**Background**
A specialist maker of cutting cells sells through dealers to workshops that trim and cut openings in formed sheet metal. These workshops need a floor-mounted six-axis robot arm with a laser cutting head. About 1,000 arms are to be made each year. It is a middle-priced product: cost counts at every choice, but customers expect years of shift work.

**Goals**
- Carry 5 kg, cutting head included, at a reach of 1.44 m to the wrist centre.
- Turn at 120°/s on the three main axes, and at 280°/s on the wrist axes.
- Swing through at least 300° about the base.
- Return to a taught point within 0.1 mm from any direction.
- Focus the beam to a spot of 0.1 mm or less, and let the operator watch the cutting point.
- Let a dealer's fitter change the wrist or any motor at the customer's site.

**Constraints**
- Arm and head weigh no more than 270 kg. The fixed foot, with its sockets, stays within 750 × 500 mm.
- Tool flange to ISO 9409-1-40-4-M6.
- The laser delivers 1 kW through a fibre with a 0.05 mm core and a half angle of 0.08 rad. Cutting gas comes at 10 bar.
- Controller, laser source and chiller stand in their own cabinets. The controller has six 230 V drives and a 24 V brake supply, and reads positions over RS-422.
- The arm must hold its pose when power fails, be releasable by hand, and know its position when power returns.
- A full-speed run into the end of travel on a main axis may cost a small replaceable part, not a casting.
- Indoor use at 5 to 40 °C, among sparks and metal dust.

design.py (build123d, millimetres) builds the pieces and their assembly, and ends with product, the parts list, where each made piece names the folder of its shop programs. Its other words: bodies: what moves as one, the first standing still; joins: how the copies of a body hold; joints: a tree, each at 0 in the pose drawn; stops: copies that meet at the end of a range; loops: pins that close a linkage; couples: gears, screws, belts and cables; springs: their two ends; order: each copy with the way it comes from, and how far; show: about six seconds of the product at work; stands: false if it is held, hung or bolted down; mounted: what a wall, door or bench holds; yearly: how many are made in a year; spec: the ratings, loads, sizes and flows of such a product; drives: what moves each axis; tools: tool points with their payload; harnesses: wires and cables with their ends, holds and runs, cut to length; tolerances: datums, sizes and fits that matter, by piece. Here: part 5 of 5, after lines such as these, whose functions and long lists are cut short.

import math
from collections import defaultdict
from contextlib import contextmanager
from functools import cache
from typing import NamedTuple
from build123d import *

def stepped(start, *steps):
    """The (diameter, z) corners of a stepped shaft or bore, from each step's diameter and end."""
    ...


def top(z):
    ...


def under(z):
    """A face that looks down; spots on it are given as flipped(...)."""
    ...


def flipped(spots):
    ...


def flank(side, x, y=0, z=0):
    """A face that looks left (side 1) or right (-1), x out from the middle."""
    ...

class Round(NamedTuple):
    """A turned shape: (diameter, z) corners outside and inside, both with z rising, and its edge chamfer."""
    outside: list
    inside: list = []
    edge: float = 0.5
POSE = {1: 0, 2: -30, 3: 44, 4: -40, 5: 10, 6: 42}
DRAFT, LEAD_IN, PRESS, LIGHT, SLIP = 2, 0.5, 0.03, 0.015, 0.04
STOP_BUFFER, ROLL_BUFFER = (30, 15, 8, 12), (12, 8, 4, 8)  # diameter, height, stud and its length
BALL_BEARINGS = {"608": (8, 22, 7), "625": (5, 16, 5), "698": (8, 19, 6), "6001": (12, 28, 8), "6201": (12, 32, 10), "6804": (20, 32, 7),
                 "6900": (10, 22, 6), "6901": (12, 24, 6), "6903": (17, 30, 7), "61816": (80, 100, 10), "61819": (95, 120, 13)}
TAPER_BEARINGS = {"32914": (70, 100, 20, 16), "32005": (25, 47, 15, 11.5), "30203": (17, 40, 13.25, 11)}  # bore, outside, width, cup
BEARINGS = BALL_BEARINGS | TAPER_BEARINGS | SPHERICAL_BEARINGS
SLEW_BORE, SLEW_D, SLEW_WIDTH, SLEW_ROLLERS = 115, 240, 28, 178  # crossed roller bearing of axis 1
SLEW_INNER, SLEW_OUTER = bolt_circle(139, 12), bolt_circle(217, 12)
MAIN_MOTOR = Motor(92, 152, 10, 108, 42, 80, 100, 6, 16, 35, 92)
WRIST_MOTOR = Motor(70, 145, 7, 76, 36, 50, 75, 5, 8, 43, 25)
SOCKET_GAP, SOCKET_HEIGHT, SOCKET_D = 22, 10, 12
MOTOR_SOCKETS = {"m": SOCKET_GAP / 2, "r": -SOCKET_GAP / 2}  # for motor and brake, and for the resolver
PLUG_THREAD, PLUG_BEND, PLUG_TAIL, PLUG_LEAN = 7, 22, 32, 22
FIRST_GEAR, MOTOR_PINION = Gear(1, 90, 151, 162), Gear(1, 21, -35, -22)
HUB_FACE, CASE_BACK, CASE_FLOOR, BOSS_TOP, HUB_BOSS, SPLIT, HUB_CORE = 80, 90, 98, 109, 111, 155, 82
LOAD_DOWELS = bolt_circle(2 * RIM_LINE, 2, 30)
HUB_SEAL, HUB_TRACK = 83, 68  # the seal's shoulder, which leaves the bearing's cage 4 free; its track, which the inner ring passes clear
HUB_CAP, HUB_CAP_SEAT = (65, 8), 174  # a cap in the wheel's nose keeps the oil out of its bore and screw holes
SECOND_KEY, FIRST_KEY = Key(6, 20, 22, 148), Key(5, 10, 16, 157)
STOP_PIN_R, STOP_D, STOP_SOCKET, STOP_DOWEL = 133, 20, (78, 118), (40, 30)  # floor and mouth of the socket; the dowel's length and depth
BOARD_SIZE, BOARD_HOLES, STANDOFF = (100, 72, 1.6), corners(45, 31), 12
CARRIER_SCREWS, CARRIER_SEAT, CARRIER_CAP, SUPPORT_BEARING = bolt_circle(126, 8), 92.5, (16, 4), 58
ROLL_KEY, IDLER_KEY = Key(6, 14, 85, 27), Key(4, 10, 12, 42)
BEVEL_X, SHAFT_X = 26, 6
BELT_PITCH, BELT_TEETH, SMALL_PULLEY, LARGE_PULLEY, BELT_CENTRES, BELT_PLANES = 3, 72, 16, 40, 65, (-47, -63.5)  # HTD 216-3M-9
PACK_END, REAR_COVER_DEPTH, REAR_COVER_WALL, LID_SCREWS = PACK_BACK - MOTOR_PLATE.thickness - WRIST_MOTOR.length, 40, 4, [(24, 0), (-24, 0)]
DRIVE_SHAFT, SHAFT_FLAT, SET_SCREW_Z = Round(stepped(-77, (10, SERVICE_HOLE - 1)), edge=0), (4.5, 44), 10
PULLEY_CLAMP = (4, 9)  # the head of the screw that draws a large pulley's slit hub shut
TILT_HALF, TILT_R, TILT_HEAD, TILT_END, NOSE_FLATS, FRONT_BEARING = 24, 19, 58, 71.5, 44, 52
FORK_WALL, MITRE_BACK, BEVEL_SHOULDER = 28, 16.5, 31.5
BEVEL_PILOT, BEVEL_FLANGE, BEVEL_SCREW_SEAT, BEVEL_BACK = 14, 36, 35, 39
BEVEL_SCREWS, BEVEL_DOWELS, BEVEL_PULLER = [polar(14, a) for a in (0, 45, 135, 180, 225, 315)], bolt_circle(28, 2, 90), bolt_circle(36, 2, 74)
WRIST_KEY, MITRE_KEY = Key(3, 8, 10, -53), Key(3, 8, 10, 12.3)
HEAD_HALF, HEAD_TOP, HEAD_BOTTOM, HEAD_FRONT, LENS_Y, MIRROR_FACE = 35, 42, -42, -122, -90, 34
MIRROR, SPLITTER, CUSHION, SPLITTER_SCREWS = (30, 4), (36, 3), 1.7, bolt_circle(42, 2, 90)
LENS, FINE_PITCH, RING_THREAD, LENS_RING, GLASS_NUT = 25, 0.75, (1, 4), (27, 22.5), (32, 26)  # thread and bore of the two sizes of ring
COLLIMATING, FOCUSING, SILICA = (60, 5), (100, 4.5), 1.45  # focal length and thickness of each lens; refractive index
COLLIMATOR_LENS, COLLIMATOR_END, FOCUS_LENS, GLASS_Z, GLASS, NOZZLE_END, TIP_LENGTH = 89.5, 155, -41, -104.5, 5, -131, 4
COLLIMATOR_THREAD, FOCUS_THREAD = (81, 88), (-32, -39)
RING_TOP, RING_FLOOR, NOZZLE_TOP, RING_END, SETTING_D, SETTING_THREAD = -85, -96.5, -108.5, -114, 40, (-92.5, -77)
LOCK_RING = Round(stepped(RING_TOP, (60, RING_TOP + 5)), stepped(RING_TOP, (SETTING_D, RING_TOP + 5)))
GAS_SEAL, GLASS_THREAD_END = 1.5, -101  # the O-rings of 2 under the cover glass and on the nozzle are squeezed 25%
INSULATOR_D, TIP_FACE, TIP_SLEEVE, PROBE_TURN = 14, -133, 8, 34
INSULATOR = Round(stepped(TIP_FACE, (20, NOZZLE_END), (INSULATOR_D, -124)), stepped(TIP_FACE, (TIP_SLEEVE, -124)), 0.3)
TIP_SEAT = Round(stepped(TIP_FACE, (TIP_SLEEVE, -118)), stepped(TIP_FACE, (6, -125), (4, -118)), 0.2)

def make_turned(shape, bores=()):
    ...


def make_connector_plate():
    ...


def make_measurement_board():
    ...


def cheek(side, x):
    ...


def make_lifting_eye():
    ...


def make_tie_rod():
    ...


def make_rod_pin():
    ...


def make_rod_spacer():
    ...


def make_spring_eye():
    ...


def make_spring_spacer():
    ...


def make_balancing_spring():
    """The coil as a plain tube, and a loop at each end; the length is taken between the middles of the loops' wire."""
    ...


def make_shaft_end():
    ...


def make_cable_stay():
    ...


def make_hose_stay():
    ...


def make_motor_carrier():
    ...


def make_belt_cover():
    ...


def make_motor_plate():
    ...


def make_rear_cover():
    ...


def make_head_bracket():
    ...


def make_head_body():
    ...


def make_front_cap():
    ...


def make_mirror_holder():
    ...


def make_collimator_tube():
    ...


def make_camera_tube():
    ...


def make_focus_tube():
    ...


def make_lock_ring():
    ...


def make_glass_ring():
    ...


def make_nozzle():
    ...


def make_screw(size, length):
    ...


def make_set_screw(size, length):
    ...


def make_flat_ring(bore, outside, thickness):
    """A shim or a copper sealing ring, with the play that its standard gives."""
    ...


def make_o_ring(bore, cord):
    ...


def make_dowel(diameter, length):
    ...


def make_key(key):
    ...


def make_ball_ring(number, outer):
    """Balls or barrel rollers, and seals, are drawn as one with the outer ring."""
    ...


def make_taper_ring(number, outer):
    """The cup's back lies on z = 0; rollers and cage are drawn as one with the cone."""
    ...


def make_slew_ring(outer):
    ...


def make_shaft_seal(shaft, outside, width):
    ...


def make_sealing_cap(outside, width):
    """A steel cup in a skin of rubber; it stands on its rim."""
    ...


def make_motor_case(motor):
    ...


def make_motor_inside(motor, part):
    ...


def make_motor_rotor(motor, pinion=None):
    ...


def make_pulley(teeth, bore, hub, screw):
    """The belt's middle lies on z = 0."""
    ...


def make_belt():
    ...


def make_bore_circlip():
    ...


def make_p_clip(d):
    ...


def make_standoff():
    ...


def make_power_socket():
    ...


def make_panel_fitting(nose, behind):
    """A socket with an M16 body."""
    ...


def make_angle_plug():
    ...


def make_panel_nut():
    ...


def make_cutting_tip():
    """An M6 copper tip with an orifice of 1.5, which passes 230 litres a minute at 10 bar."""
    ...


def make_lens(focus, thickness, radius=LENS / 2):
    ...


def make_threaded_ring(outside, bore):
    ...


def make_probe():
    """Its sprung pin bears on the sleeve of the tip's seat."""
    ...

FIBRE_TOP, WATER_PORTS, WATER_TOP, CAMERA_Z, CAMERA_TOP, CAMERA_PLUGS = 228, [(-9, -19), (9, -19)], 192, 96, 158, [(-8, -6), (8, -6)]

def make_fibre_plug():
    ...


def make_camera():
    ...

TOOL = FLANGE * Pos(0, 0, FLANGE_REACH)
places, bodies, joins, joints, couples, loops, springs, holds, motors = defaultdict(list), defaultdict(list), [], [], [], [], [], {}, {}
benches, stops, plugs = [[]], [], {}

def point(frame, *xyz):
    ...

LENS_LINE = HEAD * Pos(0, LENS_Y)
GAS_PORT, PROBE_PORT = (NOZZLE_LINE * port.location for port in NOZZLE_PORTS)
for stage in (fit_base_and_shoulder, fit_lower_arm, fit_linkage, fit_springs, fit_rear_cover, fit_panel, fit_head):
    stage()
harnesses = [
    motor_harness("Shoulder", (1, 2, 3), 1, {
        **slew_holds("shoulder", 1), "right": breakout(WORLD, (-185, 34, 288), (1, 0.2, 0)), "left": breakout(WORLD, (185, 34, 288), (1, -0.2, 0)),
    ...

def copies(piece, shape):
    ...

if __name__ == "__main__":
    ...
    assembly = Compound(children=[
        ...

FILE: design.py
        *copies("Motor carrier", make_motor_carrier()),  # Motor carrier
        *copies("Motor plate", make_motor_plate()),  # Motor plate
        *copies("Belt cover", make_belt_cover()),  # Belt cover
        *copies("Cable stay", make_cable_stay()),  # Cable stay
        *copies("Shaft end", make_shaft_end()),  # Shaft end
        *copies("Tie rod", make_tie_rod()),  # Tie rod
        *copies("Bore circlip", make_bore_circlip()),  # Bore circlip
        *copies("Rod pin", make_rod_pin()),  # Rod pin
        *copies("Rod spacer", make_rod_spacer()),  # Rod spacer
        *copies("Balancing spring", make_balancing_spring()),  # Balancing spring
        *copies("Spring eye", make_spring_eye()),  # Spring eye
        *copies("Spring spacer", make_spring_spacer()),  # Spring spacer
        *copies("Hose stay", make_hose_stay()),  # Hose stay
        *copies("Lifting eye", make_lifting_eye()),  # Lifting eye
        *copies("Rear cover", make_rear_cover()),  # Rear cover
        *copies("Connector plate", make_connector_plate()),  # Connector plate
        *copies("Power socket", make_power_socket()),  # Power socket
        *copies("Panel nut", make_panel_nut()),  # Panel nut
        *copies("Motor plug", make_angle_plug()),  # Motor plug
        *copies("Resolver plug", make_angle_plug()),  # Resolver plug
        *copies("Standoff", make_standoff()),  # Standoff
        *copies("Measurement board", make_measurement_board()),  # Measurement board
        *copies("Head bracket", make_head_bracket()),  # Head bracket
        *copies("Head body", make_head_body()),  # Head body
        *copies("Mirror holder", make_mirror_holder()),  # Mirror holder
        *copies("Front cap", make_front_cap()),  # Front cap
        *copies("Collimator tube", make_collimator_tube()),  # Collimator tube
        *copies("Focus tube", make_focus_tube()),  # Focus tube
        *copies("Lens ring", make_threaded_ring(*LENS_RING)),  # Lens ring
        *copies("Lock ring", make_lock_ring()),  # Lock ring
        *copies("Glass nut", make_threaded_ring(*GLASS_NUT)),  # Glass nut
        *copies("Glass ring", make_glass_ring()),  # Glass ring
        *copies("Nozzle", make_nozzle()),  # Nozzle
        *copies("Tip insulator", make_turned(INSULATOR)),  # Tip insulator
        *copies("Tip seat", make_turned(TIP_SEAT)),  # Tip seat
        *copies("Probe socket", make_probe()),  # Probe socket
        *copies("Cutting tip", make_cutting_tip()),  # Cutting tip
        *copies("Camera tube", make_camera_tube()),  # Camera tube
        *copies("Camera lens", make_lens(80, 4.5, 9)),  # Camera lens
        *copies("Blocking filter", make_turned(Round(stepped(0, (18, 2)), edge=0.3))),  # Blocking filter
        *copies("Camera", make_camera()),  # Camera
        *copies("Fibre plug", make_fibre_plug()),  # Fibre plug
        *copies("Battery", make_turned(Round(stepped(-25, (14.5, 25.5)), edge=0.3))),  # Battery
        *copies("Beam splitter", make_turned(Round(stepped(0, SPLITTER), edge=0.3))),  # Beam splitter
        *copies("Collimating lens", make_lens(*COLLIMATING)),  # Collimating lens
        *copies("Cover glass", make_turned(Round(stepped(0, (30, GLASS)), edge=0.3))),  # Cover glass
        *copies("Earth screw", make_screw(5, 10)),  # Earth screw
        *copies("Focusing lens", make_lens(*FOCUSING)),  # Focusing lens
        *copies("Gas fitting", make_turned(Round(stepped(-4, (5, 0), (8, 3), (10, 18)), stepped(-4, (2.5, 18))))),  # Gas fitting
        *copies("Large pulley", make_pulley(LARGE_PULLEY, 10, 28, 4)),  # Large pulley
        *copies("Main motor brake", make_motor_inside(MAIN_MOTOR, "brake")),  # Main motor brake
        *copies("Main motor case", make_motor_case(MAIN_MOTOR)),  # Main motor case
        *copies("Main motor resolver", make_motor_inside(MAIN_MOTOR, "resolver")),  # Main motor resolver
        *copies("Main motor rotor", make_motor_rotor(MAIN_MOTOR, MOTOR_PINION)),  # Main motor rotor
        *copies("Main motor stator", make_motor_inside(MAIN_MOTOR, "stator")),  # Main motor stator
        *copies("Mirror", make_turned(Round(stepped(0, MIRROR), edge=0.3))),  # Mirror
        *copies("Service plug", make_turned(Round([(17, -8)] + stepped(-6, (19.4, -5), (18.3, 0), (23, 1.5))))),  # Service plug
        *copies("Signal socket", make_panel_fitting(13, 10)),  # Signal socket
        *copies("Slew bearing inner", make_slew_ring(False)),  # Slew bearing inner
        *copies("Slew bearing outer", make_slew_ring(True)),  # Slew bearing outer
        *copies("Small pulley", make_pulley(SMALL_PULLEY, WRIST_MOTOR.shaft - LIGHT, 14, 3)),  # Small pulley
        *copies("Timing belt", make_belt()),  # Timing belt
        *copies("Wrist motor brake", make_motor_inside(WRIST_MOTOR, "brake")),  # Wrist motor brake
        *copies("Wrist motor case", make_motor_case(WRIST_MOTOR)),  # Wrist motor case
        *copies("Wrist motor resolver", make_motor_inside(WRIST_MOTOR, "resolver")),  # Wrist motor resolver
        *copies("Wrist motor rotor", make_motor_rotor(WRIST_MOTOR)),  # Wrist motor rotor
        *copies("Wrist motor stator", make_motor_inside(WRIST_MOTOR, "stator")),  # Wrist motor stator
        *copies("Bearing 30203 inner", make_taper_ring("30203", False)),  # Bearing 30203 inner
        *copies("Bearing 30203 outer", make_taper_ring("30203", True)),  # Bearing 30203 outer
        *copies("Bearing 32005 inner", make_taper_ring("32005", False)),  # Bearing 32005 inner
        *copies("Bearing 32005 outer", make_taper_ring("32005", True)),  # Bearing 32005 outer
        *copies("Bearing 32914 inner", make_taper_ring("32914", False)),  # Bearing 32914 inner
        *copies("Bearing 32914 outer", make_taper_ring("32914", True)),  # Bearing 32914 outer
        *copies("Bearing 6001 inner", make_ball_ring("6001", False)),  # Bearing 6001 inner
        *copies("Bearing 6001 outer", make_ball_ring("6001", True)),  # Bearing 6001 outer
        *copies("Bearing 608 inner", make_ball_ring("608", False)),  # Bearing 608 inner
        *copies("Bearing 608 outer", make_ball_ring("608", True)),  # Bearing 608 outer
        *copies("Bearing 61816 inner", make_ball_ring("61816", False)),  # Bearing 61816 inner
        *copies("Bearing 61816 outer", make_ball_ring("61816", True)),  # Bearing 61816 outer
        *copies("Bearing 61819 inner", make_ball_ring("61819", False)),  # Bearing 61819 inner
        *copies("Bearing 61819 outer", make_ball_ring("61819", True)),  # Bearing 61819 outer
        *copies("Bearing 6201 inner", make_ball_ring("6201", False)),  # Bearing 6201 inner
        *copies("Bearing 6201 outer", make_ball_ring("6201", True)),  # Bearing 6201 outer
        *copies("Bearing 625 inner", make_ball_ring("625", False)),  # Bearing 625 inner
        *copies("Bearing 625 outer", make_ball_ring("625", True)),  # Bearing 625 outer
        *copies("Bearing 6804 inner", make_ball_ring("6804", False)),  # Bearing 6804 inner
        *copies("Bearing 6804 outer", make_ball_ring("6804", True)),  # Bearing 6804 outer
        *copies("Bearing 6900 inner", make_ball_ring("6900", False)),  # Bearing 6900 inner
        *copies("Bearing 6900 outer", make_ball_ring("6900", True)),  # Bearing 6900 outer
        *copies("Bearing 6901 inner", make_ball_ring("6901", False)),  # Bearing 6901 inner
        *copies("Bearing 6901 outer", make_ball_ring("6901", True)),  # Bearing 6901 outer
        *copies("Bearing 6903 inner", make_ball_ring("6903", False)),  # Bearing 6903 inner
        *copies("Bearing 6903 outer", make_ball_ring("6903", True)),  # Bearing 6903 outer
        *copies("Bearing 698 inner", make_ball_ring("698", False)),  # Bearing 698 inner
        *copies("Bearing 698 outer", make_ball_ring("698", True)),  # Bearing 698 outer
        *copies("Bearing BS2-2205 inner", make_ball_ring("BS2-2205", False)),  # Bearing BS2-2205 inner
        *copies("Bearing BS2-2205 outer", make_ball_ring("BS2-2205", True)),  # Bearing BS2-2205 outer
        *copies("Cap 16x4", make_sealing_cap(*CARRIER_CAP)),  # Cap 16x4
        *copies("Cap 65x8", make_sealing_cap(*HUB_CAP)),  # Cap 65x8
        *copies("Dowel 20x40", make_dowel(STOP_D, STOP_DOWEL[0])),  # Dowel 20x40
        *copies("Dowel 4x10", make_dowel(4, 10)),  # Dowel 4x10
        *copies("Dowel 4x18", make_dowel(4, 18)),  # Dowel 4x18
        *copies("Dowel 5x24", make_dowel(5, 24)),  # Dowel 5x24
        *copies("Dowel 6x16", make_dowel(6, 16)),  # Dowel 6x16
        *copies("Dowel 8x20", make_dowel(8, 20)),  # Dowel 8x20
        *copies("Gasket 12x16x1.5", make_flat_ring(12, 16, 1.5)),  # Gasket 12x16x1.5
        *copies("Gasket 8x14x1", make_flat_ring(8, 14, 1)),  # Gasket 8x14x1
        *copies("Key 3x8", make_key(WRIST_KEY)),  # Key 3x8
        *copies("Key 4x10", make_key(IDLER_KEY)),  # Key 4x10
        *copies("Key 5x10", make_key(FIRST_KEY)),  # Key 5x10
        *copies("Key 6x14", make_key(ROLL_KEY)),  # Key 6x14
        *copies("Key 6x20", make_key(SECOND_KEY)),  # Key 6x20
        *copies("O-ring 24x2", make_o_ring(24, 2)),  # O-ring 24x2
        *copies("O-ring 32x2", make_o_ring(32, 2)),  # O-ring 32x2
        *copies("O-ring 45x2.5", make_o_ring(45, 2.5)),  # O-ring 45x2.5
        *copies("O-ring 75x2.5", make_o_ring(75, 2.5)),  # O-ring 75x2.5
        *copies("P-clip 12", make_p_clip(12)),  # P-clip 12
        *copies("P-clip 14", make_p_clip(14)),  # P-clip 14
        *copies("P-clip 14.5", make_p_clip(14.5)),  # P-clip 14.5
        *copies("P-clip 16", make_p_clip(16)),  # P-clip 16
        *copies("Screw M3x10", make_screw(3, 10)),  # Screw M3x10
        *copies("Screw M3x25", make_screw(3, 25)),  # Screw M3x25
        *copies("Screw M3x6", make_screw(3, 6)),  # Screw M3x6
        *copies("Screw M4x10", make_screw(4, 10)),  # Screw M4x10
        *copies("Screw M4x12", make_screw(4, 12)),  # Screw M4x12
        *copies("Screw M4x16", make_screw(4, 16)),  # Screw M4x16
        *copies("Screw M4x8", make_screw(4, 8)),  # Screw M4x8
        *copies("Screw M5x12", make_screw(5, 12)),  # Screw M5x12
        *copies("Screw M5x16", make_screw(5, 16)),  # Screw M5x16
        *copies("Screw M5x20", make_screw(5, 20)),  # Screw M5x20
        *copies("Screw M5x30", make_screw(5, 30)),  # Screw M5x30
        *copies("Screw M5x35", make_screw(5, 35)),  # Screw M5x35
        *copies("Screw M5x8", make_screw(5, 8)),  # Screw M5x8
        *copies("Screw M6x12", make_screw(6, 12)),  # Screw M6x12
        *copies("Screw M6x20", make_screw(6, 20)),  # Screw M6x20
        *copies("Screw M6x25", make_screw(6, 25)),  # Screw M6x25
        *copies("Screw M8x20", make_screw(8, 20)),  # Screw M8x20
        *copies("Screw M8x25", make_screw(8, 25)),  # Screw M8x25
        *copies("Screw M8x30", make_screw(8, 30)),  # Screw M8x30
        *copies("Screw M8x35", make_screw(8, 35)),  # Screw M8x35
        *copies("Screw M8x40", make_screw(8, 40)),  # Screw M8x40
        *copies("Screw M8x45", make_screw(8, 45)),  # Screw M8x45
        *copies("Screw M8x50", make_screw(8, 50)),  # Screw M8x50
        *copies("Screw M8x55", make_screw(8, 55)),  # Screw M8x55
        *copies("Screw M8x90", make_screw(8, 90)),  # Screw M8x90
        *copies("Seal 160x190x15", make_shaft_seal(160, 190, 15)),  # Seal 160x190x15
        *copies("Seal 22x30x4", make_shaft_seal(22, 30, 4)),  # Seal 22x30x4
        *copies("Seal 32x47x6", make_shaft_seal(32, 47, 6)),  # Seal 32x47x6
        *copies("Seal 68x90x7", make_shaft_seal(HUB_TRACK, 90, 7)),  # Seal 68x90x7
        *copies("Seal 80x100x10", make_shaft_seal(80, 100, 10)),  # Seal 80x100x10
        *copies("Seal 85x105x10", make_shaft_seal(85, 105, 10)),  # Seal 85x105x10
        *copies("Seal 90x110x12", make_shaft_seal(90, 110, 12)),  # Seal 90x110x12
        *copies("Set screw M3x3", make_set_screw(3, 3)),  # Set screw M3x3
        *copies("Set screw M3x5", make_set_screw(3, 5)),  # Set screw M3x5
        *copies("Set screw M4x5", make_set_screw(4, 5)),  # Set screw M4x5
        *copies("Set screw M4x8", make_set_screw(4, 8)),  # Set screw M4x8
        *copies("Shim 10x16x0.5", make_flat_ring(10, 16, 0.5)),  # Shim 10x16x0.5
        *copies("Shim 17x22x0.5", make_flat_ring(17, 22, 0.5)),  # Shim 17x22x0.5
        *copies("Shim 18x24x0.5", make_flat_ring(18, 24, 0.5)),  # Shim 18x24x0.5
        *copies("Shim 22x28x0.5", make_flat_ring(22, 28, 0.5)),  # Shim 22x28x0.5
        *copies("Shim 25x32x0.5", make_flat_ring(25, 32, 0.5)),  # Shim 25x32x0.5
        *copies("Shim 25x35x1", make_flat_ring(25, 35, 1)),  # Shim 25x35x1
        *copies("Shim 34x40x0.5", make_flat_ring(34, 40, 0.5)),  # Shim 34x40x0.5
        *copies("Shim 36x43x0.5", make_flat_ring(36, 43, 0.5)),  # Shim 36x43x0.5
        *copies("Shim 8x14x1", make_flat_ring(8, 14, 1)),  # Shim 8x14x1
        *copies("Shim 90x100x0.5", make_flat_ring(90, 100, 0.5)),  # Shim 90x100x0.5
        *copies("Washer 3x9x0.8", make_flat_ring(3, 9, 0.8)),  # Washer 3x9x0.8
        *copies("Washer 8x40x2", make_flat_ring(8, 40, 2)),  # Washer 8x40x2
    ])


# ================================================================ the product
ORANGE, BLACK = "#d8480f paint", "#1e2028 anodised"
IRON, DUCTILE, CAST_ALLOY, BAR_ALLOY = "cast iron", "ductile iron", "aluminium A356", "aluminium 6061-T6"
GEAR_STEEL, TOUGH_STEEL, SHAFT_STEEL, PLATE = "case-hardening steel 16MnCr5", "alloy steel 42CrMo4", "steel C45", "mild steel S235"
MADE = [
    (IRON, ORANGE, ["Base", "Turntable"]),
    (DUCTILE, ORANGE, ["Shoulder frame", "Left gear cover", "Crank", "Tie rod"]),
    (CAST_ALLOY, ORANGE, ["Right gear cover", "Lower arm", "Elbow housing", "Elbow cover", "Forearm", "Motor carrier", "Rear cover", "Wrist fork"]),
    (GEAR_STEEL, "ground steel", ["Second shaft", "Second wheel", "First shaft", "First wheel", "Idler shaft", "Idler wheel", "Roll pinion", "Roll wheel", "Input pinion", "Wrist wheel"]),
    (TOUGH_STEEL, "ground steel", ["Fixed wheel", "Output wheel", "Trunnion", "Cross shaft"]),
    (TOUGH_STEEL, "blackened steel", ["Tool flange", "Rod pin", "Rod spacer"]),
    (TOUGH_STEEL, ORANGE, ["Tilt housing"]),
    (SHAFT_STEEL, ORANGE, ["Tubular shaft", "Shaft end"]),
    (SHAFT_STEEL, "blackened steel", ["Bearing carrier", "Nose ring"]),
    (SHAFT_STEEL, "steel", ["Bearing spacer", "Buffer core"]),
    ("rubber", "black rubber", ["Buffer"]),
    (SHAFT_STEEL, "ground steel", ["Drive shaft"]),
    (SHAFT_STEEL, "zinc steel", ["Spring spacer", "Spring eye"]),
    (PLATE, ORANGE, ["Connector plate", "Lifting eye", "Motor plate", "Harness bracket", "Cable stay", "Dust cap", "Belt cover"]),
    (PLATE, "black paint", ["Hose stay"]),
    (PLATE, "zinc steel", ["Stop pin", "Guide bar", "Floor plate"]),
    ("steel DC01", "steel", ["Wheel shim"]),
    ("spring steel", ORANGE, ["Balancing spring"]),
    (BAR_ALLOY, "aluminium", ["Cable drum"]),
    (BAR_ALLOY, ORANGE, ["Wrist plate", "Wrist cap"]),
    (BAR_ALLOY, BLACK, ["Head bracket", "Head body", "Front cap", "Mirror holder", "Collimator tube", "Camera tube", "Focus tube", "Lock ring", "Nozzle"]),
    (BAR_ALLOY, "#4a5058 anodised", ["Glass ring"]),
    ("FR4", "green plastic", ["Measurement board"])]


def thread(d, pitch, start, end, male=True, spot=(0, 0)):
    return {"male": male, "d": d, "pitch": pitch, "from": [*spot, start], "to": [*spot, end]}


def fine_thread(d, mouth, floor):
    """An inner thread of the laser head, which runs out before its shoulder."""
    return thread(d, FINE_PITCH, mouth, floor + math.copysign(1.7, mouth - floor), False)


def bought(name, material, finish, grams, *threads, **more):
    return {"bought": name, "material": material, "finish": finish, "grams": grams, **({"threads": list(threads)} if threads else {}), **more}


SLEW_NAME = "bolted crossed roller bearing 115 x 240 x 28, static 135 kN"
BEVEL_NAME = "bevel gear set 4:1, module 1, 15 and 60 teeth, pinion shaft and bolted wheel, hardened and lapped"
HOLDER_NAME = "ceramic nozzle holder M14x1 with stainless seat M6 and sealing face, 20 bar"
MOTOR_NAMES = {"Main": "AC servo motor 1 kW, 3.8 N m, 2500 rpm, 230 V 4 A, with 24 V brake of 4 N m, resolver, shaft seal and pinion",
               "Wrist": "AC servo motor 0.25 kW, 0.8 N m, 3000 rpm, 230 V 1.6 A, with 24 V brake, resolver, shaft seal and flat"}  # both ratings are estimates
MOTOR_PARTS = {"case": ("aluminium", ORANGE, 1350, 720), "stator": ("electrical steel and copper", "copper", 1400, 750), "brake": ("steel", "blackened steel", 500, 280),
               "resolver": ("steel", "steel", 90, 90), "rotor": ("steel", "ground steel", 1050, 500)}  # grams in a main motor and in a wrist motor
FLAT_RINGS = {"Shim": ("shim ring {}, steel", "steel", 0.0078), "Gasket": ("flat sealing ring DIN 7603 {}, copper", "copper", 0.0089),
              "Washer": ("large plain washer {}, steel", "steel", 0.0078)}
BEARING_GRAMS = {"61816": (90, 60), "61819": (180, 120), "32914": (170, 320), "32005": (40, 70), "30203": (28, 50), "BS2-2205": (200, 70)}

pieces = {name: {"folder": name.lower().replace(" ", "_"), "material": material, "finish": finish} for material, finish, names in MADE for name in names}
for name, threads in {"Head body": [thread(36, 1.5, 32, 20, False), thread(24, 1, 42, 30, False, (0, LENS_Y)), thread(36, 1.5, -42, -30, False, (0, LENS_Y))],
                      "Collimator tube": [thread(36, 1.5, 22, 29), fine_thread(LENS_RING[0], *COLLIMATOR_THREAD)], "Camera tube": [thread(24, 1, 32, 39), thread(25.4, 0.794, 102, 98)],
                      "Focus tube": [thread(36, 1.5, *FOCUS_THREAD), fine_thread(LENS_RING[0], *FOCUS_THREAD), thread(SETTING_D, FINE_PITCH, *SETTING_THREAD)],
                      "Nose ring": [thread(36, 1.5, 65, 70)], "Tilt housing": [thread(36, 1.5, TILT_END, 62.5, False)],
                      "Lock ring": [thread(SETTING_D, FINE_PITCH, LOCK_RING.inside[-1][1], RING_TOP, False)],
                      "Glass ring": [fine_thread(SETTING_D, RING_TOP, RING_FLOOR), fine_thread(GLASS_NUT[0], RING_FLOOR, GLASS_THREAD_END)]}.items():
    pieces[name]["threads"] = threads
pieces |= {
    "Slew bearing outer": bought(SLEW_NAME, "bearing steel", "ground steel", 3971),
    "Slew bearing inner": bought(SLEW_NAME, "bearing steel", "ground steel", 2829, *(thread(8, 1.25, SLEW_WIDTH, 0, False, spot) for spot in SLEW_INNER)),
    "Oil plug": bought("screw plug DIN908 M12x1.5, steel, hexagon socket 6", PLATE, ORANGE, 13.4, thread(12, 1.5, 0, -12)),
    "Bevel pinion": bought(BEVEL_NAME, GEAR_STEEL, "ground steel", 38),
    "Bevel wheel": bought(BEVEL_NAME, GEAR_STEEL, "ground steel", 117, *(thread(3, 0.5, BEVEL_BACK - BEVEL_X, 6, False, spot) for spot in BEVEL_PULLER)),
    "Mitre gear": bought("mitre gear, module 1.5, 18 teeth, bore 10 with keyway, hardened and lapped", GEAR_STEEL, "ground steel", 19),
    "Large pulley": bought("timing pulley HTD 3M, 40 teeth, 9 mm belt, bore 10, with clamp hub and set screw", "aluminium 6061", "aluminium", 46,
                           {"male": False, "d": 4, "pitch": 0.7, "from": [-0.5, PULLEY_CLAMP[1], SET_SCREW_Z], "to": [-12, PULLEY_CLAMP[1], SET_SCREW_Z]},
                           {"male": False, "d": 4, "pitch": 0.7, "from": [14, 0, SET_SCREW_Z], "to": [5, 0, SET_SCREW_Z]}),
    "Earth screw": {"bought": "ISO4762 M5x10"},
    "Small pulley": bought("timing pulley HTD 3M, 16 teeth, 9 mm belt, bore 8 P7, no flanges, with set screw", "steel", "steel", 15,
                           {"male": False, "d": 3, "pitch": 0.5, "from": [7, 0, SET_SCREW_Z], "to": [4, 0, SET_SCREW_Z]}),
    "Timing belt": bought("timing belt round-tooth 3 mm, 9 wide, endless, 216 long, 72 teeth", "rubber", "black rubber", 4.2, flexible=True),
    "Coupling": bought("rigid clamp coupling 10 to 8, 18 x 28", "steel", "blackened steel", 40),
    "Circlip": bought("external circlip DIN471 20 x 1.2", "spring steel", "blackened steel", 1.3, flexible=True),
    "Bore circlip": bought("bore circlip DIN 472 52 x 2, groove 55 x 2.15", "spring steel", "blackened steel", 8.5, flexible=True),
    "Stop buffer": bought("polyurethane stop buffer 30 x 15, 90 Shore A, one stud M8", "rubber", "black rubber", 26, thread(8, 1.25, 0, -STOP_BUFFER[3])),
    "Roll buffer": bought("polyurethane stop buffer 12 x 8, 90 Shore A, one stud M4", "rubber", "black rubber", 2.5, thread(4, 0.7, 0, -ROLL_BUFFER[3])),
    "Grommet": bought("open push-in cable grommet, hole 25, bore 19, groove 5", "rubber", "black rubber", 4.3),
    "Cap 16x4": bought("oil sealing cap 16 x 4 for a bore H8, nbr on a steel cup", "rubber", "black rubber", 1.5),
    "Cap 65x8": bought("oil sealing cap 65 x 8 for a bore H8, nbr on a steel cup", "rubber", "black rubber", 24),
    "Friction shim": bought("diamond-coated friction shim 34 x 64 x 0.2, eight holes on a circle of 50", "steel", "nickel", 2.8),
    "Hub dowel": bought("hardened dowel pin 10 m6 x 24, steel, ISO 8734", "steel", "ground steel", 14.5),
    "Service plug": bought("blind rubber plug for a hole of 18", "rubber NBR", "#5a2418 plastic", 3),
    "Standoff": bought("board pillar M3, 12 long, tapped through", "brass", "brass", 2, thread(3, 0.5, 0, STANDOFF, False)),
    "Power socket": bought("heavy-duty bulkhead socket 10B, 42 pins, 250 V 10 A", "aluminium", "grey paint", 190),
    "Signal socket": bought("round signal socket, 8 pins, M16 body, 30 V 2 A", "brass", "nickel", 20, thread(16, 1.5, 0, -10)),
    "Motor plug": bought("moulded angle plug M12, M-coded, 6 pins, 630 V 8 A", "PA66", "black plastic", 20, thread(SOCKET_D, 1, -PLUG_THREAD, 0, False)),
    "Resolver plug": bought("moulded angle plug M12, A-coded, screened, 8 pins, 30 V 2 A", "PA66", "black plastic", 18, thread(SOCKET_D, 1, -PLUG_THREAD, 0, False)),
    "Panel nut": bought("panel nut M16x1.5", "brass", "nickel", 3, thread(16, 1.5, 0, 3, False)),
    "Battery": bought("lithium backup battery 3.6 V, size AA, primary, fused, with leads", "steel", "blue plastic", 19),
    "Mirror": bought("laser mirror 30 x 4, 1070 nm, 45 degrees", "glass", "chrome", 6),
    "Beam splitter": bought("dichroic mirror 36 x 3, reflects 1070 nm", "glass", "clear", 7),
    "Collimating lens": bought("fused silica lens 25 mm, plano-convex, f 60 mm", "glass", "clear", 4),
    "Focusing lens": bought("fused silica lens 25 mm, plano-convex, f 100 mm", "glass", "clear", 4),
    "Camera lens": bought("achromat 18 mm, f 80 mm", "glass", "clear", 3),
    "Blocking filter": bought("short-pass filter 18 x 2, blocks 1070 nm", "glass", "clear", 1.3),
    "Cover glass": bought("fused silica cover glass 30 x 5", "glass", "clear", 8),
    "Lens ring": bought("threaded optics ring M27x0.75, slotted", "aluminium", BLACK, 1.7, thread(LENS_RING[0], FINE_PITCH, *RING_THREAD)),
    "Glass nut": bought("threaded optics ring M32x0.75, slotted", "aluminium", BLACK, 2.7, thread(GLASS_NUT[0], FINE_PITCH, *RING_THREAD)),
    "Tip insulator": bought(HOLDER_NAME, "ceramic", "white plastic", 5, thread(INSULATOR_D, 1, NOZZLE_END, INSULATOR.outside[-1][1])),
    "Tip seat": bought(HOLDER_NAME, "stainless steel", "stainless steel", 3.5, thread(6, 1, TIP_FACE, TIP_SEAT.inside[1][1], False)),

    "Probe socket": bought("sealed SMA socket M5 with sprung contact pin and its sealing washer, 16 bar", "brass", "brass", 4, thread(5, 0.8, 0, -4)),
    "Cutting tip": bought("copper nozzle tip M6, orifice 1.5", "copper", "copper", 3, thread(6, 1, 0, 6)),
    "Gas fitting": bought("miniature gas fitting M5 for 6 mm hose, with its sealing washer, 16 bar", "brass", "nickel", 6, thread(5, 0.8, 0, -4)),
    "Camera": bought("C-mount viewing camera, 12 V 2 W over coax", "aluminium", "#b9b8a4 paint", 180, thread(25.4, 0.794, CAMERA_Z, CAMERA_Z + 9, False)),
    "Fibre plug": bought("water-cooled QBH fibre plug with its M24x1 receptacle", "stainless steel", "dark grey paint", 280, thread(24, 1, 156, 146))}
for k, (kind, title) in enumerate(MOTOR_NAMES.items()):
    pieces |= {f"{kind} motor {part}": bought(title, material, finish, grams[k]) for part, (material, finish, *grams) in MOTOR_PARTS.items()}
pieces["Wrist motor case"]["threads"] = [thread(4, 0.7, WRIST_MOTOR.length, WRIST_MOTOR.length - 8, False, spot) for spot in LID_SCREWS]
pieces["Wrist motor case"]["threads"] += [{"male": True, "d": SOCKET_D, "pitch": 1, **{end: [WRIST_MOTOR.frame / 2 + x, y, WRIST_MOTOR.sockets] for end, x in (("from", 1), ("to", SOCKET_HEIGHT))}}
                                          for y in MOTOR_SOCKETS.values()]
for name in places:
    kind, size, *rest = name.split() + [""]
    if kind == "Screw":
        pieces[name] = {"bought": f"ISO4762 {size}", **({"finish": ORANGE} if size in ("M8x25", "M8x20", "M6x20") else {})}  # sprayed with the arm
    elif kind == "Set":
        pieces[name] = {"bought": f"ISO4026 {rest[0]}"}
    elif kind == "O-ring":
        pieces[name] = {"bought": f"ORING {size}"}
    elif kind in FLAT_RINGS:
        (title, metal, density), (bore, outside, thickness) = FLAT_RINGS[kind], map(float, size.split("x"))
        pieces[name] = bought(title.format(size.replace("x", " x ")), metal, metal, round(math.pi / 4 * (outside ** 2 - bore ** 2) * thickness * density, 1))
    elif kind == "Dowel":
        pieces[name] = {"bought": f"ISO2338 {size}"}
    elif kind == "Key":
        width, length = map(int, size.split("x"))
        pieces[name] = bought(f"round-ended key {width} x {width} x {length}, DIN 6885 section", SHAFT_STEEL, "steel", round(width * width * length * 0.007, 1))
    elif kind == "Seal":
        pieces[name] = bought(f"rotary shaft seal {size.replace('x', ' x ')}, type A, nbr", "rubber", "black rubber", round(int(size.split("x")[0]) * int(size.split("x")[2]) * 0.08))
    elif kind == "P-clip":
        pieces[name] = bought(f"lined cable clip for a bundle of {size} mm, one M5 screw", "zinc steel", "zinc steel", 7)
    elif size in BEARING_GRAMS:
        title = "taper roller" if size in TAPER_BEARINGS else "sealed ball" if size in BALL_BEARINGS else "sealed spherical roller"
        pieces[name] = bought("{} bearing {}, {} x {} x {}".format(title, size, *BEARINGS[size]), "bearing steel 100Cr6", "ground steel", BEARING_GRAMS[size][rest[0] == "inner"])
    elif size in BALL_BEARINGS:
        pieces[name] = {"bought": f"BEARING {size}"}

# Rated and peak N m. Axes 1 to 4: motor x ratio x 0.9. Axes 5 and 6: what their bevel teeth bear, to which the controller limits the current.
TORQUES = {1: (410, 820), 2: (410, 820), 3: (410, 820), 4: (35, 85), 5: (22, 36), 6: (4, 7.5)}

product = {
    "name": "Six-axis laser robot arm",
    "yearly": 1000,
    "pieces": pieces,
    "bodies": dict(bodies),
    "joins": joins,
    "joints": joints,
    "stops": stops,
    "loops": loops,
    "couples": couples,
    "springs": springs,
    "drives": [{"joint": f"axis {n}", "by": list(motors[n][:2]), "rated": rated, "peak": peak, "speed": 120 if n < 4 else 280, "brake": True,
                **({"with": f"axis {n - 1}"} if n in (3, 6) else {})} for n, (rated, peak) in TORQUES.items()],
    "tools": [{"on": "Tool flange-1", "at": point(TOOL), "payload_kg": 5}],
    "harnesses": harnesses,
    "order": benches[0],
    "show": [{"move": {"axis 1": -25, "axis 2": 52, "axis 3": -16, "axis 4": 40, "axis 5": -38, "axis 6": -42}, "seconds": 1.4},
             {"move": {"axis 1": -18, "axis 2": 72, "axis 3": -50, "axis 5": -24, "axis 6": -30}, "seconds": 1},
             {"move": {"axis 1": 18, "axis 6": -54}, "seconds": 1},
             {"move": {"axis 1": 25, "axis 2": 52, "axis 3": -16, "axis 5": -38, "axis 6": -42}, "seconds": 1},
             {"move": {"axis 1": -25}, "seconds": 1},
             {"move": {f"axis {n}": 0 for n in POSE}, "seconds": 1.2}],
    # Both dowels of the trunnion carry the torque of axis 5, so neither stands in a slot; nor do the load dowels of the left gear cover.
    "tolerances": {piece: {"features": [{"at": point(face.location, *spot, -3), "size": "H7", "position": 0.015} for spot in spots]}
                   for piece, face, spots in (("Trunnion", top(BEVEL_SHOULDER), BEVEL_DOWELS), ("Tilt housing", flank(1, TILT_HALF), BEVEL_DOWELS),
                                              ("Left gear cover", under(SPLIT), flipped(LOAD_DOWELS)), ("Shoulder frame", cheek(1, SPLIT), LOAD_DOWELS))},
    "stands": False,
    "mounted": ["Base-1"],
    "spec": {"grams": 235000,
             "mates": [["Tool flange-1", "PCD 40"]],
             "loads": [{"on": "Tool flange-1", "newtons": 150, "way": [0, 0, -1], "at": point(TOOL)}, {"in": "Nozzle-1", "bar": 10}],  # the payload at 3 g; the cutting gas
             "flows": [{"of": "air", "bar": 10, "in": point(GAS_PORT, 0, 0, 16), "out": point(LENS_LINE, 0, 0, TIP_FACE - TIP_LENGTH + 0.5), "bore": 1.5}]}}
